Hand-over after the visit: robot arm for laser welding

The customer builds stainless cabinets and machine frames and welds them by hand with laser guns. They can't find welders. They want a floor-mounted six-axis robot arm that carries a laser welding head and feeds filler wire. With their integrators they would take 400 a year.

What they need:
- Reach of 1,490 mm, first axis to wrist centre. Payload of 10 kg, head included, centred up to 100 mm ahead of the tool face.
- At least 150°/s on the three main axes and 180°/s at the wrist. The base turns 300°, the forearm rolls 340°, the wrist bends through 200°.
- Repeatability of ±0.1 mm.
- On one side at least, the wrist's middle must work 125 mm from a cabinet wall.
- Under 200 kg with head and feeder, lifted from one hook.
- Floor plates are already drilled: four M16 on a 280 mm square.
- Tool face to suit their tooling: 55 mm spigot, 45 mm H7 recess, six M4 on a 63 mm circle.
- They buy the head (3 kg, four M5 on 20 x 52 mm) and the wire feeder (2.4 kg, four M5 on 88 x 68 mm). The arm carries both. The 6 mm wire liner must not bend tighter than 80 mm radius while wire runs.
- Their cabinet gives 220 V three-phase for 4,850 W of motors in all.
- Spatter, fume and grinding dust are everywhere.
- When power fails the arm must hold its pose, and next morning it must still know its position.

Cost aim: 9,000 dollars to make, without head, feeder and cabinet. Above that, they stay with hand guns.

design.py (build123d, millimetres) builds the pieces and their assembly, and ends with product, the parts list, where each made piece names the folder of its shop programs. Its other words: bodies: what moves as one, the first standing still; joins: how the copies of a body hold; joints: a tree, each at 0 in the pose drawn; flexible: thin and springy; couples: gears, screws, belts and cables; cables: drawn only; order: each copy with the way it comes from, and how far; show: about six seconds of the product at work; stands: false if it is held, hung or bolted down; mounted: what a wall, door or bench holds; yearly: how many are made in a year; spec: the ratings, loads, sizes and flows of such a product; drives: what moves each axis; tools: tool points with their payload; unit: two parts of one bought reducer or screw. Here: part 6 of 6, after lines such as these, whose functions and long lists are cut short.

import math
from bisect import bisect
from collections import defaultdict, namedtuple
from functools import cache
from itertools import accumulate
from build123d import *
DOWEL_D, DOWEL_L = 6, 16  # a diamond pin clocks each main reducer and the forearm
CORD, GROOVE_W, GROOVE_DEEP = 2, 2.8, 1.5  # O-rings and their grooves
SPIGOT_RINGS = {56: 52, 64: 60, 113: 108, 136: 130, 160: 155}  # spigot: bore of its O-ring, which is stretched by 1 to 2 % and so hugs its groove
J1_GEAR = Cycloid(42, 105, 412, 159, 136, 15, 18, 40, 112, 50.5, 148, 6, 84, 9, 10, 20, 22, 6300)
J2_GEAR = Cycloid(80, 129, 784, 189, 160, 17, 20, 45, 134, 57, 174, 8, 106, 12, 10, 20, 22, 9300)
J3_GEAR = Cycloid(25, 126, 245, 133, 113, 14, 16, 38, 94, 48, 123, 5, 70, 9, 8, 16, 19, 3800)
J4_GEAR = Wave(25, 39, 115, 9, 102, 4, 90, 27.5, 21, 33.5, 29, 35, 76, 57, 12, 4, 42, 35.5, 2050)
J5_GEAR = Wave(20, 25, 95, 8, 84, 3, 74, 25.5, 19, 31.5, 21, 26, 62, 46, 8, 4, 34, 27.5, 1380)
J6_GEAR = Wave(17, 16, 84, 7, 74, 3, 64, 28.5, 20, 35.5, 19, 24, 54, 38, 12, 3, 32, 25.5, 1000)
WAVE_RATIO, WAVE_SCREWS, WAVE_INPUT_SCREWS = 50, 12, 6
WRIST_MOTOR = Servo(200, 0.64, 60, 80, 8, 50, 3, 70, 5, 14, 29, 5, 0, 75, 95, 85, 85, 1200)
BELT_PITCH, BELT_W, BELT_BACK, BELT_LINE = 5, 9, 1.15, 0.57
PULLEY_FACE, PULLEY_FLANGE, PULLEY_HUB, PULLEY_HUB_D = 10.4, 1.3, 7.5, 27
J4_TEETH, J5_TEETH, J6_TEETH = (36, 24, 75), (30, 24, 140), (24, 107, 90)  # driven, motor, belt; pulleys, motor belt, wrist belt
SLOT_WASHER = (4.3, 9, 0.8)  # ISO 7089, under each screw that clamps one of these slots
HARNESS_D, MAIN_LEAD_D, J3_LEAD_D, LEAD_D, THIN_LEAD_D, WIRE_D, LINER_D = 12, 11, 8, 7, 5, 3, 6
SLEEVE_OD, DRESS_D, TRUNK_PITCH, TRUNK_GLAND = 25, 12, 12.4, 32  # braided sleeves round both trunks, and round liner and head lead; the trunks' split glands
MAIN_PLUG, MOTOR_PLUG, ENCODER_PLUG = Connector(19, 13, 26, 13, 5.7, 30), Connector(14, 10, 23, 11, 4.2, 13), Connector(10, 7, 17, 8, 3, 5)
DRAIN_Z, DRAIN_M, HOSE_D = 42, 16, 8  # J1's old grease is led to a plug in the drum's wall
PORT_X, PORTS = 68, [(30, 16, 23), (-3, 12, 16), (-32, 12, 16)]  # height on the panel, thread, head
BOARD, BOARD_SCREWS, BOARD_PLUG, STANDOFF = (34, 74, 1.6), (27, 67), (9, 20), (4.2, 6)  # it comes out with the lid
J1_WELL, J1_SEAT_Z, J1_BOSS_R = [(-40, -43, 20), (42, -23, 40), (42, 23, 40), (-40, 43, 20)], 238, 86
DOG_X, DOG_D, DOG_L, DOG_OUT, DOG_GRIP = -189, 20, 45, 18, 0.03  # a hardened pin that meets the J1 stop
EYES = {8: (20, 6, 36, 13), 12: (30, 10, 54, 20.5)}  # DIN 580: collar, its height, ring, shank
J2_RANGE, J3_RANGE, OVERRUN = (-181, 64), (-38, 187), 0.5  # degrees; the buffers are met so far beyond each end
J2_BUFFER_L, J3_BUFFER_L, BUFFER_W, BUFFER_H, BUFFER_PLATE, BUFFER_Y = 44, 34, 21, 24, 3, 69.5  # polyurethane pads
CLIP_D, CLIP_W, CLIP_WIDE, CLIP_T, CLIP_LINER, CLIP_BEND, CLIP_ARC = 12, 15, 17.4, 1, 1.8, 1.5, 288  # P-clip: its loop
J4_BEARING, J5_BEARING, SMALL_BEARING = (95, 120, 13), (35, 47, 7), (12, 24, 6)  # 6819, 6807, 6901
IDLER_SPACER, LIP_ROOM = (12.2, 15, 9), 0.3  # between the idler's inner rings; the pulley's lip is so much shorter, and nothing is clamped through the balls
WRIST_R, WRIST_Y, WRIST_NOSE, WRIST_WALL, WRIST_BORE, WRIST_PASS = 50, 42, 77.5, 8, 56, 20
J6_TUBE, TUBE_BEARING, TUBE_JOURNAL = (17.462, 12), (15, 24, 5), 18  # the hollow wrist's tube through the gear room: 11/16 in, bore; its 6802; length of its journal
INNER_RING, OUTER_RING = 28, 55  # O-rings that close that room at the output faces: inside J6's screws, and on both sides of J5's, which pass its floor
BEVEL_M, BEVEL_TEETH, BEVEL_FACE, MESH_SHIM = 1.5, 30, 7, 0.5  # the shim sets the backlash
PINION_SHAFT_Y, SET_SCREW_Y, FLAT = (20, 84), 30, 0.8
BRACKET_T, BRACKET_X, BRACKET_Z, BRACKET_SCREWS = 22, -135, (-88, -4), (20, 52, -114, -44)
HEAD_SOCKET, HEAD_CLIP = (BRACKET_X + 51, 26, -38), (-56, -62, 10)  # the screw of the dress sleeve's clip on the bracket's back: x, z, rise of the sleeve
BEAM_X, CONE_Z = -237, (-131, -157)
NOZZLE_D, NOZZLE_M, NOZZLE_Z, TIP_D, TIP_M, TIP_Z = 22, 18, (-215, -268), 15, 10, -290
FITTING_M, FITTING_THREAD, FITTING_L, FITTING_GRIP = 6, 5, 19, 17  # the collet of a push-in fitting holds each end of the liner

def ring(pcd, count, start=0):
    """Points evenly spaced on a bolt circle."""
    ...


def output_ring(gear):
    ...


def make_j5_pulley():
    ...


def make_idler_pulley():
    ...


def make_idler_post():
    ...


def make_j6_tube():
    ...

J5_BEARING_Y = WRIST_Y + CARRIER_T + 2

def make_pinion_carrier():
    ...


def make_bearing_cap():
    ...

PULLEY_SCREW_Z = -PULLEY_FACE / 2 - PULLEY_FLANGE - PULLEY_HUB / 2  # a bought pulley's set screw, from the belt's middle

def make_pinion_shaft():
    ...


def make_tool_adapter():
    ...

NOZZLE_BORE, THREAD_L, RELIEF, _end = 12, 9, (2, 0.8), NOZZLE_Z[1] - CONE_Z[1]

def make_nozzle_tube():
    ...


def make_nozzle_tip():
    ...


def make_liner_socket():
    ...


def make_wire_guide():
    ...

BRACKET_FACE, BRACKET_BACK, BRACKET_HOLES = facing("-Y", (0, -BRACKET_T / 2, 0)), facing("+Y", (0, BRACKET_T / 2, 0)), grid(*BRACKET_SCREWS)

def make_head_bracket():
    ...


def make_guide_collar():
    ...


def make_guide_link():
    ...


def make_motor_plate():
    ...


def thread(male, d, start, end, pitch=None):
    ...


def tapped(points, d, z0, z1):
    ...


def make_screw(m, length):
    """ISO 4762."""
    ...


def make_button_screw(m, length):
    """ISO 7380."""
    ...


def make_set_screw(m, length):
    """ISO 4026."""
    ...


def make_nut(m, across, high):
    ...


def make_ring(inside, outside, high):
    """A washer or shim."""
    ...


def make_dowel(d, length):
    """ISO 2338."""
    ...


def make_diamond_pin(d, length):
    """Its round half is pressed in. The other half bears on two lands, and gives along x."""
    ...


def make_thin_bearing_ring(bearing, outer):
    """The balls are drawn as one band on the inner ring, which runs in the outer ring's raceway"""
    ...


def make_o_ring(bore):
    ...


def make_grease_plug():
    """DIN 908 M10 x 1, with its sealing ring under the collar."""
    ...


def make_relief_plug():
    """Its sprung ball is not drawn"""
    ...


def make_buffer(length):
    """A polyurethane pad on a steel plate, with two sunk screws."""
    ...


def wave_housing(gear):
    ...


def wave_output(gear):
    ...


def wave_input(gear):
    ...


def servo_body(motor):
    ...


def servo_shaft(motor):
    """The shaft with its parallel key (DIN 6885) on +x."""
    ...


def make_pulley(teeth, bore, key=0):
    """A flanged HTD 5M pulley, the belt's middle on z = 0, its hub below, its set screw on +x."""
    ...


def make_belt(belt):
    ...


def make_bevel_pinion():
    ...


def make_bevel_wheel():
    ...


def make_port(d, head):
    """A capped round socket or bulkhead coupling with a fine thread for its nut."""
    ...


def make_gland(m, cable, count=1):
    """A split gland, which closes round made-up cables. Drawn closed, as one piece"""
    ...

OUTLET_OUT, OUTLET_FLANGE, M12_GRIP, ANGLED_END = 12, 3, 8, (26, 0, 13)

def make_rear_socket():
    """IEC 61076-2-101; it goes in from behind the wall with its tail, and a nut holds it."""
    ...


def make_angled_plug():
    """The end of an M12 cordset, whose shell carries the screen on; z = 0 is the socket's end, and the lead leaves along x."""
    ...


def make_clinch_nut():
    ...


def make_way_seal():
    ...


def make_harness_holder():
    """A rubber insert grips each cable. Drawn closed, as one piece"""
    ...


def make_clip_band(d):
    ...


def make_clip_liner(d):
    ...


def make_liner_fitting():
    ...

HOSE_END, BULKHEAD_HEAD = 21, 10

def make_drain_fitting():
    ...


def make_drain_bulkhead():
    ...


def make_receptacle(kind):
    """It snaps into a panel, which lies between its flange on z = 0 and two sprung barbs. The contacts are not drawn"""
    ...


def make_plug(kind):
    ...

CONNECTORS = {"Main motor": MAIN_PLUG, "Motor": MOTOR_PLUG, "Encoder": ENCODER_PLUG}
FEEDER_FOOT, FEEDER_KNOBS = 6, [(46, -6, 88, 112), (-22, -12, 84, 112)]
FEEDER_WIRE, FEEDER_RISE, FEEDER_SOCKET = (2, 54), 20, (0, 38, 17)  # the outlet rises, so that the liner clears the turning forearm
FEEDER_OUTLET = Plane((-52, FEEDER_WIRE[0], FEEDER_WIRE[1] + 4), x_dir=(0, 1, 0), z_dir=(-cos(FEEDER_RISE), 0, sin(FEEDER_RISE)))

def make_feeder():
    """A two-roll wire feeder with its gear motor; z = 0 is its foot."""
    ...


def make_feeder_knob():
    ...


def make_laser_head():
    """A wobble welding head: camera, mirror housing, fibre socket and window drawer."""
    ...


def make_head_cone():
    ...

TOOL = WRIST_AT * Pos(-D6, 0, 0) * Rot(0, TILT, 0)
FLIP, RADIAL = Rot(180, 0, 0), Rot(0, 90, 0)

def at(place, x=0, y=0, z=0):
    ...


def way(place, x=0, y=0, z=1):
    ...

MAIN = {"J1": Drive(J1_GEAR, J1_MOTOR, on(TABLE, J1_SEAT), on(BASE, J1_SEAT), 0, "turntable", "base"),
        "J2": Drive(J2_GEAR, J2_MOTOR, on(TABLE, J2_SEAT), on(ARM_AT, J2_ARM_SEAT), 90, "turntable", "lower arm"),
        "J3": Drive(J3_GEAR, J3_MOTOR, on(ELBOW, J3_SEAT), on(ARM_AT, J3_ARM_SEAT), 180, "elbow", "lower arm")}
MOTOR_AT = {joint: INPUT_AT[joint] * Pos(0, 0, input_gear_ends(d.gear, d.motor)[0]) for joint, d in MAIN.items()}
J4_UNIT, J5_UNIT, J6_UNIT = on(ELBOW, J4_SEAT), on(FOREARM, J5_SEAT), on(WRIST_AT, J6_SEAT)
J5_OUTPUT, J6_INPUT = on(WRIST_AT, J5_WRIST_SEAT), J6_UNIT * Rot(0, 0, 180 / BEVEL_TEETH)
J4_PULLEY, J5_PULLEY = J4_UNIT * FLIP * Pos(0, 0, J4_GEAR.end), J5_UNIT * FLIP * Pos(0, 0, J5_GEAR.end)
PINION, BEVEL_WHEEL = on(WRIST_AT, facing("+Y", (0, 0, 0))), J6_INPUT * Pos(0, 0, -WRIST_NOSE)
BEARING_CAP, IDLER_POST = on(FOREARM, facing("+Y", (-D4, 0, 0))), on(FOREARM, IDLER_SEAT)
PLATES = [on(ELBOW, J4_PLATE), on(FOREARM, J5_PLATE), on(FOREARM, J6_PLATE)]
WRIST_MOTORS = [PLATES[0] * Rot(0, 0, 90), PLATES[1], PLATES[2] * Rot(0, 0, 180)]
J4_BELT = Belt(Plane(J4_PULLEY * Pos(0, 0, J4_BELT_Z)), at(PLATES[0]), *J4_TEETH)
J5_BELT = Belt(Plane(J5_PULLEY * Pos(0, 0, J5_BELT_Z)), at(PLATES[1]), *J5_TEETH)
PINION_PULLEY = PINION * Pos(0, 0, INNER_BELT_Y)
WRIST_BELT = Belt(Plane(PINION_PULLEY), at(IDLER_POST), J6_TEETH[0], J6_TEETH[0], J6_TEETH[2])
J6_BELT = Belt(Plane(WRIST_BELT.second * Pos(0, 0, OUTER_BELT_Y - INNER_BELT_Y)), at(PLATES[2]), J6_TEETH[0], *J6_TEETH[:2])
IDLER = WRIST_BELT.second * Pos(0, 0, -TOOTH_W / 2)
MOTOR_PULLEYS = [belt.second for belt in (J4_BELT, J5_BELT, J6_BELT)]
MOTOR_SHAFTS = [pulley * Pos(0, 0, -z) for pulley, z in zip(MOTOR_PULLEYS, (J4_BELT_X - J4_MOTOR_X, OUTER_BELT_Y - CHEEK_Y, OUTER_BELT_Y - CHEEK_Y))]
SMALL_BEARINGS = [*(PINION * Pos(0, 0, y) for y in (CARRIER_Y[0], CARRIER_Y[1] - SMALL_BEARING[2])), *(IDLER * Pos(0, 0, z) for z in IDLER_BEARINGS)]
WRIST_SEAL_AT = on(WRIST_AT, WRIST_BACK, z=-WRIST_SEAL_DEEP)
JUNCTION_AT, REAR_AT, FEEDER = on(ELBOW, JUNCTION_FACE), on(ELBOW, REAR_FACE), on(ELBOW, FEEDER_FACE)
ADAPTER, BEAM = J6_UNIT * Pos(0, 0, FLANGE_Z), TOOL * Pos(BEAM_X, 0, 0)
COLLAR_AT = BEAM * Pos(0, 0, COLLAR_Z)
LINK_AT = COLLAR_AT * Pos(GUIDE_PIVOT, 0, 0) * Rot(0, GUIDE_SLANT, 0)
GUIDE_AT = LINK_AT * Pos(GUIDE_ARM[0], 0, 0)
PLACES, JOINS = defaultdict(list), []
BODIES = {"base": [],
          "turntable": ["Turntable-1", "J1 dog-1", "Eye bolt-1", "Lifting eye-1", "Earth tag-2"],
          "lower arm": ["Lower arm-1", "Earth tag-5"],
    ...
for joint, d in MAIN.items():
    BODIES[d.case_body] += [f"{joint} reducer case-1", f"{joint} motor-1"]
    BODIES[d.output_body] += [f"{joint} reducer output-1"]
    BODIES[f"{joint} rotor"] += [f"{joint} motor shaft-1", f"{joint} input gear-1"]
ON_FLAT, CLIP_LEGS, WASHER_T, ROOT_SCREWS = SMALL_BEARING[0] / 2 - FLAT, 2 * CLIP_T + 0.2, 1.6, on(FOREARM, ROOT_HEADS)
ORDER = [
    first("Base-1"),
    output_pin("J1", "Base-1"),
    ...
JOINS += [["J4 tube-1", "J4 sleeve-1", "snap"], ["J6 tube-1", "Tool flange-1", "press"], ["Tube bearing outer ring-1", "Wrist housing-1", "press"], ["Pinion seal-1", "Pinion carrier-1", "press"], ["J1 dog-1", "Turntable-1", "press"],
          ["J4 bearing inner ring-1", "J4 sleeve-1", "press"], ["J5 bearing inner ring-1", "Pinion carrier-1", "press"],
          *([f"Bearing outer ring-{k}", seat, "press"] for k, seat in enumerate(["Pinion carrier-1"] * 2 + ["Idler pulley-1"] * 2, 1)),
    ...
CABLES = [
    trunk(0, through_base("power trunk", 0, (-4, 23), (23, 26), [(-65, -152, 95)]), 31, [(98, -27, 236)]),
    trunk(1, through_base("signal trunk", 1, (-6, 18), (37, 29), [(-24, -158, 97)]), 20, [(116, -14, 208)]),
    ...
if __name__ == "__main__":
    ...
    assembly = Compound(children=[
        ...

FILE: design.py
        J5_UNIT * wave_input(J5_GEAR),  # J5 wave generator-1
        BEARING_CAP * make_bearing_cap(),  # Bearing cap-1
        PINION * Pos(0, 0, J5_BEARING_Y) * make_thin_bearing_ring(J5_BEARING, False),  # J5 bearing inner ring-1
        PINION * Pos(0, 0, J5_BEARING_Y) * make_thin_bearing_ring(J5_BEARING, True),  # J5 bearing outer ring-1
        J5_PULLEY * make_j5_pulley(),  # J5 pulley-1
        J5_BELT.place * make_belt(J5_BELT),  # J5 belt-1
        J6_UNIT * wave_housing(J6_GEAR),  # J6 reducer housing-1
        J6_UNIT * wave_output(J6_GEAR),  # J6 reducer output-1
        J6_INPUT * wave_input(J6_GEAR),  # J6 wave generator-1
        J6_UNIT * make_j6_tube(),  # J6 tube-1
        WRIST_SEAL_AT * FLIP * make_thin_bearing_ring(TUBE_BEARING, False),  # Tube bearing inner ring-1
        WRIST_SEAL_AT * FLIP * make_thin_bearing_ring(TUBE_BEARING, True),  # Tube bearing outer ring-1
        BEVEL_WHEEL * make_bevel_wheel(),  # Bevel wheel-1

        PINION * make_bevel_pinion(),  # Bevel pinion-1
        PINION * make_pinion_shaft(),  # Pinion shaft-1
        PINION * make_pinion_carrier(),  # Pinion carrier-1
        PINION_PULLEY * make_pulley(J6_TEETH[0], SMALL_BEARING[0]),  # Pinion pulley-1
        IDLER_POST * make_idler_post(),  # Idler post-1
        IDLER * make_idler_pulley(),  # Idler pulley-1
        WRIST_BELT.place * make_belt(WRIST_BELT),  # J6 wrist belt-1
        J6_BELT.place * make_belt(J6_BELT),  # J6 motor belt-1
        *[place * make_thin_bearing_ring(SMALL_BEARING, False) for place in SMALL_BEARINGS],  # Bearing inner ring
        *[place * make_thin_bearing_ring(SMALL_BEARING, True) for place in SMALL_BEARINGS],  # Bearing outer ring
        *[place * make_motor_plate() for place in PLATES],  # Motor plate
        *[place * servo_body(WRIST_MOTOR) for place in WRIST_MOTORS],  # Wrist motor
        *[place * servo_shaft(WRIST_MOTOR) for place in MOTOR_SHAFTS],  # Wrist motor shaft
        *[place * make_pulley(J5_TEETH[1], WRIST_MOTOR.shaft, WRIST_MOTOR.key) for place in MOTOR_PULLEYS],  # Motor pulley

        FEEDER * make_feeder(),  # Wire feeder-1
        *[FEEDER * Pos(x, y, top) * make_feeder_knob() for x, y, _, top in FEEDER_KNOBS],  # Feeder knob
        ADAPTER * make_tool_adapter(),  # Tool adapter-1
        TOOL * make_head_bracket(),  # Head bracket-1
        TOOL * make_laser_head(),  # Laser head-1
        BEAM * make_head_cone(),  # Head cone-1
        BEAM * Pos(0, 0, CONE_Z[1]) * make_nozzle_tube(),  # Nozzle tube-1
        BEAM * Pos(0, 0, NOZZLE_Z[1]) * make_nozzle_tip(),  # Nozzle tip-1
        COLLAR_AT * make_guide_collar(),  # Guide collar-1
        LINK_AT * make_guide_link(),  # Guide link-1
        GUIDE_AT * make_wire_guide(),  # Wire guide-1
        GUIDE_AT * make_liner_socket(),  # Liner socket-1

        *[place * make_buffer(J2_BUFFER_L) for place in PLACES["J2 buffer"]],  # J2 buffer
        *[place * make_buffer(J3_BUFFER_L) for place in PLACES["J3 buffer"]],  # J3 buffer
        *[place * make_button_screw(4, 6) for place in PLACES["Button screw M4x6"]],  # Button screw M4x6
        *[place * make_button_screw(4, 8) for place in PLACES["Button screw M4x8"]],  # Button screw M4x8
        *[place * make_button_screw(4, 12) for place in PLACES["Button screw M4x12"]],  # Button screw M4x12
        *[place * make_button_screw(5, 10) for place in PLACES["Button screw M5x10"]],  # Button screw M5x10
        *[place * make_clinch_nut() for place in PLACES["Clinch nut M4"]],  # Clinch nut M4
        *[place * make_clip_band(CLIP_D) for place in PLACES["Clip band"]],  # Clip band
        *[place * make_clip_liner(CLIP_D) for place in PLACES["Clip liner"]],  # Clip liner
        *[place * make_harness_holder() for place in PLACES["Harness holder"]],  # Harness holder
        *[place * make_diamond_pin(4, 10) for place in PLACES["Diamond pin 4x10"]],  # Diamond pin 4x10
        *[place * make_dowel(4, 10) for place in PLACES["Dowel 4x10"]],  # Dowel 4x10
        *[place * make_diamond_pin(6, 16) for place in PLACES["Dowel 6x16"]],  # Dowel 6x16
        *[place * make_drain_bulkhead() for place in PLACES["Drain bulkhead"]],  # Drain bulkhead
        *[place * make_drain_fitting() for place in PLACES["Drain fitting"]],  # Drain fitting
        *[place * make_gland(12, WIRE_D) for place in PLACES["Earth gland"]],  # Earth gland
        *[place * make_angled_plug() for place in PLACES["Angled plug M12"]],  # Angled plug M12
        *[place * make_rear_socket() for place in PLACES["Rear socket M12"]],  # Rear socket M12
        *[place * make_receptacle(MAIN_PLUG) for place in PLACES["Main motor receptacle"]],  # Main motor receptacle
        *[place * make_plug(MAIN_PLUG) for place in PLACES["Main motor plug"]],  # Main motor plug
        *[place * make_receptacle(MOTOR_PLUG) for place in PLACES["Motor receptacle"]],  # Motor receptacle
        *[place * make_plug(MOTOR_PLUG) for place in PLACES["Motor plug"]],  # Motor plug
        *[place * make_receptacle(ENCODER_PLUG) for place in PLACES["Encoder receptacle"]],  # Encoder receptacle
        *[place * make_plug(ENCODER_PLUG) for place in PLACES["Encoder plug"]],  # Encoder plug
        *[place * make_grease_plug() for place in PLACES["Grease plug"]],  # Grease plug
        *[place * make_ring(*IDLER_SPACER) for place in PLACES["Idler spacer"]],  # Idler spacer
        *[place * make_ring(5.3, 15, 1.2) for place in PLACES["Large washer M5"]],  # Large washer M5
        *[place * make_liner_fitting() for place in PLACES["Liner fitting"]],  # Liner fitting
        *[place * make_ring(4.3, 8, 0.5) for place in PLACES["Lock washer M4"]],  # Lock washer M4
        *[place * make_ring(12, 16, MESH_SHIM) for place in PLACES["Mesh shim"]],  # Mesh shim
        *[place * make_o_ring(INNER_RING) for place in PLACES["O-ring 28x2"]],  # O-ring 28x2
        *[place * make_o_ring(40) for place in PLACES["O-ring 40x2"]],  # O-ring 40x2
        *[place * make_o_ring(WRIST_BORE - 2 * GROOVE_DEEP) for place in PLACES["O-ring 52x2"]],  # O-ring 52x2
        *[place * make_o_ring(OUTER_RING) for place in PLACES["O-ring 55x2"]],  # O-ring 55x2
        *[place * make_o_ring(J6_GEAR.body - 2 * GROOVE_DEEP) for place in PLACES["O-ring 60x2"]],  # O-ring 60x2
        *[place * make_o_ring(73) for place in PLACES["O-ring 73x2"]],  # O-ring 73x2
        *[place * make_o_ring(100) for place in PLACES["O-ring 100x2"]],  # O-ring 100x2
        *[place * make_o_ring(J3_GEAR.pilot - 2 * GROOVE_DEEP) for place in PLACES["O-ring 108x2"]],  # O-ring 108x2
        *[place * make_o_ring(J1_GEAR.pilot - 2 * GROOVE_DEEP) for place in PLACES["O-ring 130x2"]],  # O-ring 130x2
        *[place * make_o_ring(J2_GEAR.pilot - 2 * GROOVE_DEEP) for place in PLACES["O-ring 155x2"]],  # O-ring 155x2
        *[place * make_nut(12, 15, 3) for place in PLACES["Panel nut M12"]],  # Panel nut M12
        *[place * make_nut(16, 19, 3) for place in PLACES["Panel nut M16"]],  # Panel nut M16
        *[place * make_relief_plug() for place in PLACES["Relief plug"]],  # Relief plug
        *[place * make_port(*PORTS[1][1:]) for place in PLACES["Round socket M12"]],  # Round socket M12
        *[place * make_port(*PORTS[0][1:]) for place in PLACES["Round socket M16"]],  # Round socket M16
        *[place * make_screw(3, 6) for place in PLACES["Screw M3x6"]],  # Screw M3x6
        *[place * make_screw(3, 8) for place in PLACES["Screw M3x8"]],  # Screw M3x8
        *[place * make_screw(3, 12) for place in PLACES["Screw M3x12"]],  # Screw M3x12
        *[place * make_screw(3, 14) for place in PLACES["Screw M3x14"]],  # Screw M3x14
        *[place * make_screw(3, 20) for place in PLACES["Screw M3x20"]],  # Screw M3x20
        *[place * make_screw(4, 12) for place in PLACES["Screw M4x12"]],  # Screw M4x12
        *[place * make_screw(4, 14) for place in PLACES["Screw M4x14"]],  # Screw M4x14
        *[place * make_screw(4, 16) for place in PLACES["Screw M4x16"]],  # Screw M4x16
        *[place * make_screw(4, 20) for place in PLACES["Screw M4x20"]],  # Screw M4x20
        *[place * make_screw(4, 30) for place in PLACES["Screw M4x30"]],  # Screw M4x30
        *[place * make_screw(4, 55) for place in PLACES["Screw M4x55"]],  # Screw M4x55
        *[place * make_screw(5, 14) for place in PLACES["Screw M5x14"]],  # Screw M5x14
        *[place * make_screw(5, 16) for place in PLACES["Screw M5x16"]],  # Screw M5x16
        *[place * make_screw(5, 25) for place in PLACES["Screw M5x25"]],  # Screw M5x25
        *[place * make_screw(5, 30) for place in PLACES["Screw M5x30"]],  # Screw M5x30
        *[place * make_screw(6, 12) for place in PLACES["Screw M6x12"]],  # Screw M6x12
        *[place * make_screw(6, 20) for place in PLACES["Screw M6x20"]],  # Screw M6x20
        *[place * make_screw(6, 25) for place in PLACES["Screw M6x25"]],  # Screw M6x25
        *[place * make_screw(6, 30) for place in PLACES["Screw M6x30"]],  # Screw M6x30
        *[place * make_screw(6, 40) for place in PLACES["Screw M6x40"]],  # Screw M6x40
        *[place * make_screw(8, 25) for place in PLACES["Screw M8x25"]],  # Screw M8x25
        *[place * make_screw(8, 30) for place in PLACES["Screw M8x30"]],  # Screw M8x30
        *[place * make_screw(8, 35) for place in PLACES["Screw M8x35"]],  # Screw M8x35
        *[place * make_screw(10, 35) for place in PLACES["Screw M10x35"]],  # Screw M10x35
        *[place * make_set_screw(3, 5) for place in PLACES["Set screw M3x5"]],  # Set screw M3x5
        *[place * make_set_screw(4, 5) for place in PLACES["Set screw M4x5"]],  # Set screw M4x5
        *[place * make_set_screw(4, 6) for place in PLACES["Set screw M4x6"]],  # Set screw M4x6
        *[place * make_set_screw(4, 8) for place in PLACES["Set screw M4x8"]],  # Set screw M4x8
        *[place * make_set_screw(8, 10) for place in PLACES["Set screw M8x10"]],  # Set screw M8x10
        *[place * make_clip_band(SLEEVE_OD) for place in PLACES["Sleeve clip band"]],  # Sleeve clip band
        *[place * make_clip_liner(SLEEVE_OD) for place in PLACES["Sleeve clip liner"]],  # Sleeve clip liner
        *[place * make_ring(12, 16, 2) for place in PLACES["Spacer ring"]],  # Spacer ring
        *[place * make_ring(3, *STANDOFF) for place in PLACES["Standoff M3x6"]],  # Standoff M3x6
        *[place * make_gland(TRUNK_GLAND, HARNESS_D, 2) for place in PLACES["Trunk gland"]],  # Trunk gland
        *[place * make_ring(*SLOT_WASHER) for place in PLACES["Washer M4"]],  # Washer M4
        *[place * make_ring(6.4, 12, WASHER_T) for place in PLACES["Washer M6"]],  # Washer M6
        *[place * make_way_seal() for place in PLACES["Way seal"]],  # Way seal
    ])


def made(folder, material, finish, **more):
    return {"folder": folder, "material": material, "finish": finish, **more}


def bought(name, material, finish, grams=None, threads=()):
    return {"bought": name, "material": material, "finish": finish, **({"grams": round(grams)} if grams else {}), **({"threads": list(threads)} if threads else {})}


def main_pieces(joint):
    gear, motor = MAIN[joint][:2]
    reducer = f"cycloidal reducer, size {gear.size}N, ratio {gear.ratio}, {gear.rated} N m, with main bearings, shaft seal and input gear"
    servo = f"AC servo motor 220 V {motor.watts} W, {motor.frame} frame, {motor.torque} N m, with shaft seal, 24 V brake, absolute encoder and thermal protector"
    return {f"{joint} reducer case": bought(reducer, STEEL, "blackened steel", 0.45 * gear.grams),
            f"{joint} reducer output": bought(reducer, STEEL, "steel", 0.55 * gear.grams - 200, tapped(output_ring(gear), gear.out_m, gear.out_z, gear.out_z - gear.out_deep)),
            f"{joint} input gear": bought(reducer, STEEL, "steel", 200),
            f"{joint} motor": bought(servo, ALLOY, BLACK, motor.grams - 150),
            f"{joint} motor shaft": bought(servo, STEEL, "steel", None, tapped([(0, 0)], motor.end_m, motor.shaft_l, motor.shaft_l - 16))}


def wave_pieces(joint, gear):
    name = f"strain wave reducer, hollow unit, size {gear.size}, ratio {WAVE_RATIO}, {gear.rated} N m, with crossed-roller bearing and seals"
    return {f"{joint} reducer housing": bought(name, STEEL, "blackened steel", 0.72 * gear.grams),
            f"{joint} reducer output": bought(name, STEEL, "steel", 0.22 * gear.grams, tapped(ring(gear.out_pcd, gear.out_n), gear.out_m, gear.out_z, gear.out_z - 1.5 * gear.out_m - 0.5)),
            f"{joint} wave generator": bought(name, STEEL, "steel", 0.06 * gear.grams, tapped(ring(gear.in_pcd, WAVE_INPUT_SCREWS), 3, -gear.end, 5 - gear.end))}


def pulley_piece(teeth, bore, inside):
    return bought(f"timing pulley HTD 5M-9, {teeth} teeth, flanged, bore {bore}", ALLOY, "aluminium",
                  threads=[thread(False, 4, (PULLEY_HUB_D / 2, 0, PULLEY_SCREW_Z), (inside, 0, PULLEY_SCREW_Z))])


def belt_piece(belt):
    return {**bought(f"timing belt HTD {belt.teeth * BELT_PITCH}-5M-9", "rubber", "black rubber"), "flexible": True}


def male(d, length, pitch=None):
    return [thread(True, d, (0, 0, 0), (0, 0, -length), pitch)]


def hinge(name, parent, child, place, span=None):
    return {"name": name, "type": "hinge", "on": parent, "moves": child, "at": at(place), "axis": way(place), **({"range": span} if span else {})}


def pose(angles, seconds, **more):
    return {"move": {f"J{k}": angle for k, angle in enumerate(angles, 1)}, "seconds": seconds, **more}


APPROACH, NOZZLE_CLEANER = (43, -35, 45, -14, -39, 35), (-130, -11, -5, 0, 16, 0)
SEAM = [(45, -31, 30, -16, -29, 40), (35, -19, 18, -12, -27, 29), (22, -10, 10, -5, -26, 13), (6, -5, 7, 3, -27, -7), (-11, -6, 7, 12, -29, -28), (-26, -12, 12, 18, -32, -46)]

RED, BLACK, IRON, CAST, ALLOY, STEEL = "#e01820 paint", "black paint", "ductile iron", "aluminium A356", "aluminium 6061-T6", "steel C45"
STANDARDS = {"Screw": "ISO4762", "Button screw": "ISO7380", "Set screw": "ISO4026", "Washer": "ISO7089", "Clinch nut": "CLINCH", "Standoff": "STANDOFF", "Dowel": "ISO2338", "O-ring": "ORING"}
WRIST_SERVO = f"AC servo motor 220 V {WRIST_MOTOR.watts} W, {WRIST_MOTOR.frame} frame, {WRIST_MOTOR.torque} N m, with 24 V brake, absolute encoder and thermal protector"
FEEDER_NAME, HEAD_NAME = "wire feeder, two rolls, with 24 V 60 W gear motor and tacho", "wobble laser welding head, QBH, with 15 V mirror driver, camera and interlock"
CLIP_NAME, SLEEVE_CLIP_NAME = "P-clip 12 mm, band 15 wide, rubber-lined steel, M6", "rubber-lined steel pipe clamp 25 mm with long legs, band 15 wide, M6"
POWER_SOCKET = "rectangular bulkhead connector 10B, modular, male insert, 9 pins 40 A, 12 pins 10 A and earth, 400 V"
SIGNAL_SOCKET = "rectangular bulkhead connector 6B, modular, 50 poles, 50 V 4 A"

product = {
    "name": "Six-axis laser welding robot arm",
    "yearly": 400,
    "pieces": {
        "Base": made("base", IRON, BLACK),
        "Turntable": made("turntable", IRON, RED),
        "Lower arm": made("lower_arm", IRON, RED),
        "Elbow": made("elbow", CAST, RED),
        "Forearm": made("forearm", CAST, RED),
        "Left cover": made("left_cover", CAST, RED),
        "Right cover": made("right_cover", CAST, RED),
        "Rear cover": made("rear_cover", CAST, RED),
        "Junction cover": made("junction_cover", CAST, BLACK),
        "Wrist cap": made("wrist_cap", "acetal (POM)", "black plastic"),
        "Wrist housing": made("wrist_housing", ALLOY, BLACK),
        "Tool flange": made("tool_flange", STEEL, "zinc steel"),
        "J1 stop": made("j1_stop", "structural steel S355", "blackened steel"),
        "Connector box": made("connector_box", "steel DC01", BLACK),
        "Box gasket": made("box_gasket", "rubber NBR", "black rubber"),
        "Battery lid": made("battery_lid", "steel DC01", BLACK),
        "Lid gasket": made("lid_gasket", "rubber NBR", "black rubber"),
        "Side gasket": made("side_gasket", "rubber NBR", "black rubber"),
        "Rear gasket": made("rear_gasket", "rubber NBR", "black rubber"),
        "Junction gasket": made("junction_gasket", "rubber NBR", "black rubber"),
        "Belt guard": made("belt_guard", "PC-ABS V0", "light grey plastic"),
        "Harness shelf": made("harness_shelf", "stainless steel 304", "stainless steel"),
        "Connector bracket": made("connector_bracket", "steel DC01", "zinc steel"),
        "Lead duct": made("lead_duct", "PA12", "white plastic"),
        "Battery board": made("battery_board", "FR4", "green"),
        "J4 sleeve": made("j4_sleeve", "aluminium 7075-T6", "aluminium"),
        "J4 tube": made("j4_tube", "acetal (POM)", "white plastic"),
        "J6 tube": made("j6_tube", "stainless steel 304", "stainless steel"),
        "J4 pulley": made("j4_pulley", ALLOY, "aluminium"),
        "J5 pulley": made("j5_pulley", ALLOY, "aluminium"),
        "Idler pulley": made("idler_pulley", ALLOY, "aluminium"),
        "Idler post": made("idler_post", STEEL, "blackened steel"),
        "Bearing cap": made("bearing_cap", ALLOY, "aluminium"),
        "Pinion carrier": made("pinion_carrier", ALLOY, "aluminium"),
        "Pinion shaft": made("pinion_shaft", STEEL, "steel"),
        "Motor plate": made("motor_plate", "mild steel S235", "zinc steel"),
        "Tool adapter": made("tool_adapter", ALLOY, "aluminium"),
        "Head bracket": made("head_bracket", ALLOY, "aluminium"),
        "Nozzle tube": made("nozzle_tube", "stainless steel 303", "stainless steel",
                            threads=[thread(True, NOZZLE_M, (0, 0, RELIEF[0]), (0, 0, THREAD_L), 1),
                                     thread(False, TIP_M, (0, 0, NOZZLE_Z[1] - CONE_Z[1]), (0, 0, NOZZLE_Z[1] - CONE_Z[1] + THREAD_L + 2), 1)]),
        "Nozzle tip": made("nozzle_tip", "copper", "copper", threads=[thread(True, TIP_M, (0, 0, RELIEF[0]), (0, 0, THREAD_L), 1)]),
        "Guide collar": made("guide_collar", ALLOY, "aluminium"),
        "Guide link": made("guide_link", ALLOY, "aluminium"),
        "Wire guide": made("wire_guide", "stainless steel 304", "stainless steel"),
        "Liner socket": made("liner_socket", "stainless steel 303", "stainless steel"),

        **main_pieces("J1"), **main_pieces("J2"), **main_pieces("J3"),
        **wave_pieces("J4", J4_GEAR), **wave_pieces("J5", J5_GEAR), **wave_pieces("J6", J6_GEAR),
        "Wrist motor": bought(WRIST_SERVO, ALLOY, BLACK, WRIST_MOTOR.grams - 70),
        "Wrist motor shaft": bought(WRIST_SERVO, STEEL, "steel"),
        "Motor pulley": pulley_piece(J5_TEETH[1], WRIST_MOTOR.shaft, WRIST_MOTOR.shaft / 2 + 2.3),
        "Pinion pulley": pulley_piece(J6_TEETH[0], SMALL_BEARING[0], SMALL_BEARING[0] / 2),
        "J4 belt": belt_piece(J4_BELT), "J5 belt": belt_piece(J5_BELT), "J6 wrist belt": belt_piece(WRIST_BELT), "J6 motor belt": belt_piece(J6_BELT),
        "Bevel pinion": bought("spiral mitre gear, left hand, module 1.5, 30 teeth, hardened and ground, bore 12", STEEL, "steel", threads=[thread(False, 4, (12, 0, SET_SCREW_Y), (6, 0, SET_SCREW_Y))]),
        "Bevel wheel": bought("spiral mitre gear, right hand, module 1.5, 30 teeth, hardened and ground, flange mounted", STEEL, "steel"),
        **{f"{name} {side} ring": bought(f"thin-section ball bearing {number}-2RS", "bearing steel 100Cr6", "steel")
           for name, number in (("J4 bearing", 6819), ("J5 bearing", 6807), ("Bearing", 6901)) for side in ("inner", "outer")},
        **{f"Tube bearing {side} ring": bought("thin-section ball bearing 6802, open", "bearing steel 100Cr6", "steel") for side in ("inner", "outer")},

        "Power socket": bought(POWER_SOCKET, ALLOY, "aluminium", 150), "Power insert": bought(POWER_SOCKET, "PC V0", "black plastic", 70),
        "Signal socket": bought(SIGNAL_SOCKET, ALLOY, "aluminium", 130), "Signal insert": bought(SIGNAL_SOCKET, "PC V0", "black plastic", 50),
        **{f"Round socket M{d}": bought(f"round panel socket M{d} x 1, 50 V 4 A", "brass C360", BLACK, threads=male(d, 9, 1)) for d in (12, 16)},
        **{f"Panel nut M{d}": bought(f"panel nut M{d} x 1", "brass C360", "nickel", threads=[thread(False, d, (0, 0, 0), (0, 0, 3), 1)]) for d in (12, 16)},
        **{f"{name} {half}": bought(f"keyed latching crimp connector, 6 shrouded poles at {kind.pitch} mm, 250 V {kind.amps} A, receptacle and plug", "PA6", "white plastic")
           for name, kind in CONNECTORS.items() for half in ("receptacle", "plug")},
        "Rear socket M12": bought("round panel socket M12 x 1, rear mounting, shrouded contacts, 30 V", "brass C360", "nickel", 12, [thread(True, 12, (0, 0, 0), (0, 0, OUTLET_OUT), 1)]),
        "Angled plug M12": bought("screened angled plug M12 x 1, die-cast shell with coupling nut, made up on its lead", "zinc", "nickel", 28, [thread(False, 12, (0, 0, -M12_GRIP), (0, 0, 0), 1)]),
        "Earth tag": bought("ring terminal M4, 2.5 mm2", "copper", "tin"),
        "Clip band": bought(CLIP_NAME, "zinc steel", "zinc steel", 10.1), "Clip liner": {**bought(CLIP_NAME, "rubber", "black rubber", 1.8), "flexible": True},
        "Sleeve clip band": bought(SLEEVE_CLIP_NAME, "zinc steel", "zinc steel", 16), "Sleeve clip liner": {**bought(SLEEVE_CLIP_NAME, "rubber", "black rubber", 3.3), "flexible": True},
        "Trunk gland": bought(f"split cable gland M{TRUNK_GLAND} x 1.5 for two {HARNESS_D} mm cables", "PA6", "black plastic", threads=male(TRUNK_GLAND, 9, 1.5)),
        "Earth gland": bought(f"split cable gland M12 x 1.5 for {WIRE_D} mm cable", "PA6", "black plastic", threads=male(12, 9, 1.5)),
        "Dust seal": bought("self-adhesive felt strip 5 x 6.5", "felt", "black felt"),
        "Hole plug": bought("recessed snap-in hole plug 38", "LDPE", "black plastic"),
        "Lead seal": bought("split rubber seal for an opening of 42 x 40 and a pipe of 27", "rubber", "black rubber"),
        "Cup seal": bought("split rubber cable seal for an opening of 22 x 24", "rubber", "black rubber"),
        "Way seal": bought("split rubber cable seal for an opening of 18 x 26", "rubber", "black rubber"),
        "Lead bush": bought("split rubber cable bush for a hole of 18, two cables", "rubber", "black rubber"),
        "Wrist seal": bought("rotary shaft seal 15 x 30 x 7, type A, NBR", "rubber", "black rubber", 7.8),
        "Pinion seal": bought("rotary shaft seal 12 x 20 x 5, type A, FKM", "rubber", "black rubber", 2),
        "Relief plug": bought("pressure relief vent plug M10 x 1, opens at 0.05 bar", "brass C360", "nickel", threads=male(10, 8, 1)),
        "Liner fitting": bought("push-in pneumatic fitting M6, 6 mm tube, straight, 10 bar", "brass C360", "nickel", threads=male(FITTING_M, FITTING_THREAD)),
        "Harness holder": bought("split clamp block with rubber insert for seven cables, 64 x 24", "PA6", "black plastic", 35),
        "Cable tie": {**bought("cable tie 3.6 x 100", "PA6", "black plastic"), "flexible": True},
        "J1 dog": bought(f"hardened dowel pin ISO 8734 {DOG_D} x {DOG_L}", "bearing steel 100Cr6", "steel"),
        "Lock washer M4": bought("toothed lock washer DIN 6798 M4", "spring steel", "zinc steel"),
        "Drain fitting": bought("push-in fitting M10 x 1, 8 mm tube, straight", "brass C360", "nickel", threads=male(10, 8, 1)),
        "Drain bulkhead": bought("push-in bulkhead M16 x 1.5, 8 mm tube, port M10 x 1", "brass C360", "nickel",
                                 threads=[*male(DRAIN_M, 9, 1.5), thread(False, 10, (0, 0, BULKHEAD_HEAD), (0, 0, 0), 1)]),
        "Grease plug": bought("screw plug DIN 908 M10 x 1 with sealing ring", STEEL, "zinc steel", threads=male(10, 8, 1)),
        **{name: bought(f"stop pad {length} x {BUFFER_W} x {BUFFER_H}, polyurethane 92 Shore A bonded to a steel plate, for two M4", "TPU", "black rubber", grams)
           for name, length, grams in (("J2 buffer", J2_BUFFER_L, 42), ("J3 buffer", J3_BUFFER_L, 32))},
        "Eye bolt": bought("eye bolt DIN 580 M8", STEEL, "zinc steel", threads=male(8, EYES[8][3])),
        "Lifting eye": bought("eye bolt DIN 580 M12, 340 kg", STEEL, RED, threads=male(12, EYES[12][3])),
        "Spacer ring": bought("spacer ring 12 x 16 x 2", STEEL, "steel"),
        "Idler spacer": bought("bearing spacer sleeve {} x {} x {}".format(*IDLER_SPACER), STEEL, "steel"),
        "Mesh shim": bought(f"shim ring 12 x 16 x {MESH_SHIM}", STEEL, "steel"),
        "Large washer M5": bought("large washer ISO 7093 M5", STEEL, "zinc steel"),
        "Wire feeder": bought(FEEDER_NAME, ALLOY, BLACK, 2400, [*(thread(True, 8, (x, y, top - 18), (x, y, top - 7)) for x, y, _, top in FEEDER_KNOBS),
                                                                thread(False, FITTING_M, FEEDER_OUTLET.origin, FEEDER_OUTLET.offset(-FITTING_THREAD - 2).origin),
                                                                thread(True, 12, FEEDER_SOCKET, Vector(FEEDER_SOCKET) - (0, M12_GRIP + 1, 0), 1)]),
        "Feeder knob": bought("pressure knob M8", "PA6", "#e01820 plastic", threads=tapped([(0, 0)], 8, -16, -5)),
        "Laser head": bought(HEAD_NAME, ALLOY, "aluminium", 2900, [*(thread(False, 5, (x, BRACKET_T / 2, z), (x, BRACKET_T / 2 + 11, z)) for x, z in BRACKET_HOLES),
                                                                   thread(True, 12, HEAD_SOCKET, Vector(HEAD_SOCKET) - (M12_GRIP + 1, 0, 0), 1)]),
        "Head cone": bought(HEAD_NAME, ALLOY, "dark grey paint", 50, [thread(False, NOZZLE_M, (0, 0, CONE_Z[1]), (0, 0, CONE_Z[1] + 11), 1)]),
        **{name: {"bought": f"{STANDARDS[kind]} {size}"} for name in PLACES for kind, _, size in [name.rpartition(" ")] if kind in STANDARDS},
        **{name: bought(f"hardened dowel pin {d} m6 x {length}, ground, with a diamond head", "bearing steel 100Cr6", "steel")
           for name, d, length in (("Diamond pin 4x10", 4, 10), ("Dowel 6x16", DOWEL_D, DOWEL_L))},
        **{f"O-ring {bore}x2": bought(f"O-ring {bore} x 2, NBR 70, drawn stretched into its groove", "rubber", "black rubber") for bore in SPIGOT_RINGS.values()}},
    "bodies": BODIES,
    "joins": JOINS,
    # The ranges are the controller's, which also keeps the head off the forearm and the arm off its own base. The J1 stop lies 3.6 degrees beyond each end.
    # With J2 at -36 and J3 at -38 the robot hangs upright from the lifting eye; the small eye on the rear lug only takes a steadying line.
    "joints": [
        hinge("J1", "base", "turntable", Pos(0, 0, J1_SEAT_Z - J1_GEAR.body / 2), [-268, 72]),
        hinge("J2", "turntable", "lower arm", MAIN["J2"].case * Pos(0, 0, J2_GEAR.body / 2), list(J2_RANGE)),
        hinge("J3", "lower arm", "elbow", MAIN["J3"].case * Pos(0, 0, J3_GEAR.body / 2), list(J3_RANGE)),
        hinge("J4", "elbow", "forearm", J4_UNIT, [-190, 190]),
        hinge("J5", "forearm", "wrist", PINION, [-117, 118]),
        hinge("J6", "wrist", "flange", J6_UNIT, [-360, 360]),
        *(hinge(f"{joint} rotor", d.case_body, f"{joint} rotor", MOTOR_AT[joint]) for joint, d in MAIN.items()),
        hinge("J4 input", "elbow", "J4 input", J4_UNIT), hinge("J4 rotor", "elbow", "J4 rotor", PLATES[0]),
        hinge("J5 input", "forearm", "J5 input", J5_UNIT), hinge("J5 rotor", "forearm", "J5 rotor", PLATES[1]),
        hinge("J6 input", "wrist", "J6 input", J6_UNIT), hinge("J6 pinion", "wrist", "J6 pinion", PINION * Pos(0, 0, WRIST_Y)),
        hinge("J6 idler", "forearm", "J6 idler", IDLER), hinge("J6 rotor", "forearm", "J6 rotor", PLATES[2])],
    "couples": [
        *({"follows": f"{joint} rotor", "drive": joint, "ratio": sense * MAIN[joint].gear.ratio, "between": [f"{joint} input gear-1", f"{joint} reducer output-1"], "unit": True}
          for joint, sense in (("J1", 1), ("J2", 1), ("J3", -1))),
        *({"follows": f"{joint} input", "drive": joint, "ratio": -WAVE_RATIO, "between": [f"{joint} wave generator-1", f"{joint} reducer output-1"], "unit": True}
          for joint in ("J4", "J5", "J6")),
        {"follows": "J4 rotor", "drive": "J4 input", "between": ["Motor pulley-1", "J4 pulley-1"], "belt": "J4 belt-1"},
        {"follows": "J5 rotor", "drive": "J5 input", "between": ["Motor pulley-2", "J5 pulley-1"], "belt": "J5 belt-1"},
        {"follows": "J6 pinion", "drive": "J6 input", "ratio": -1, "between": ["Bevel pinion-1", "Bevel wheel-1"]},
        {"follows": "J6 idler", "drive": "J6 pinion", "between": ["Idler pulley-1", "Pinion pulley-1"], "belt": "J6 wrist belt-1"},
        {"follows": "J6 rotor", "drive": "J6 idler", "between": ["Motor pulley-3", "Idler pulley-1"], "belt": "J6 motor belt-1"}],
    # Each rating is the lesser of the reducer's own, and the motor's through the gearing at 80 % (75 % at the wrist).
    # J2's driver limits its peak: with the arm's weight and inertia forces, J1's main bearing then sees 1,650 N m at most, of the 1,660 that it may carry.
    "drives": [
        {"joint": "J1", "by": ["J1 motor-1", "J1 motor shaft-1"], "rated": 412, "peak": 1029, "speed": 171, "brake": True},
        {"joint": "J2", "by": ["J2 motor-1", "J2 motor shaft-1"], "rated": 660, "peak": 1100, "speed": 171, "brake": True},
        {"joint": "J3", "by": ["J3 motor-1", "J3 motor shaft-1"], "rated": 240, "peak": 612, "speed": 171, "brake": True},
        {"joint": "J4", "by": ["Wrist motor-1", "Wrist motor shaft-1"], "rated": 36, "peak": 98, "speed": 294, "brake": True},
        {"joint": "J5", "by": ["Wrist motor-2", "Wrist motor shaft-2"], "rated": 25, "peak": 56, "speed": 206, "brake": True},
        {"joint": "J6", "by": ["Wrist motor-3", "Wrist motor shaft-3"], "rated": 16, "peak": 34, "speed": 520, "brake": True, "with": "J5"}],
    # The cell's fibre, water and gas hoses hang from a carrier on the forearm's dress pad, and are left off
    "tools": [{"on": "Tool flange-1", "at": at(ADAPTER), "payload_kg": 10}],

    # Rails, all from the control cabinet, which holds their fuses. Its stop button and contactor cut the six drivers, the brakes, the feeder's driver and the laser's enable:
    #   220 V three-phase from six servo drivers, at the power socket: J1 7 A (21 A peak) and J2 11 A (19 A) on 40 A pins, each by a 30 A plug and its own lead of 4 x 1.5 + 2 x 0.5 mm2;
    #     J3 4.7 A (12 A) on 40 A contacts and 1 mm2, J4 to J6 1.6 A (5 A) each on 10 A contacts and 0.5 mm2: in the power trunk, and on from the elbow's 13 A plugs, one lead a motor
    #   24 V 4 A for the six brakes, from two relay outputs (J1 to J3, J4 to J6) with one return, on the three other 10 A contacts and in the same leads
    #   5 V 1.2 A and six RS-485 pairs for the encoders, at the signal socket: J1 and J2 on their own leads, J3 to J6 in the signal trunk.
    #     Each motor's thermal protector is wired to its encoder, which reports it to the driver
    #   0 to 24 V 2.5 A (limited to 4 A) from the feeder's own reversing driver, with its tacho pair: M16 socket, signal trunk, M12 cordset
    #   +-15 V 1 A for the head, with a pair for the wobble command, one for video and one for the fibre's interlock: signal socket, signal trunk, M12 cordset in the dress sleeve
    #   3.6 V 0.3 mA from the battery board keeps the encoders' turn counts; its cell is changed with the power on. The two M12 sockets take 24 V user signals
    #   Protective earth goes from the power socket to its own screws in box, base, turntable, lower arm, elbow and forearm, and to each motor in its lead
    "cables": CABLES,
    "order": ORDER,
    "show": [pose(APPROACH, 0.9), pose(SEAM[0], 0.4), *(pose(angles, 0.5, steady=True) for angles in SEAM[1:]), pose(NOZZLE_CLEANER, 1.2), pose([0] * 6, 1.2)],
    "stands": False,
    "mounted": ["Base-1"],
    "spec": {"grams": 177000, "volts": 220, "watts": 4850}}
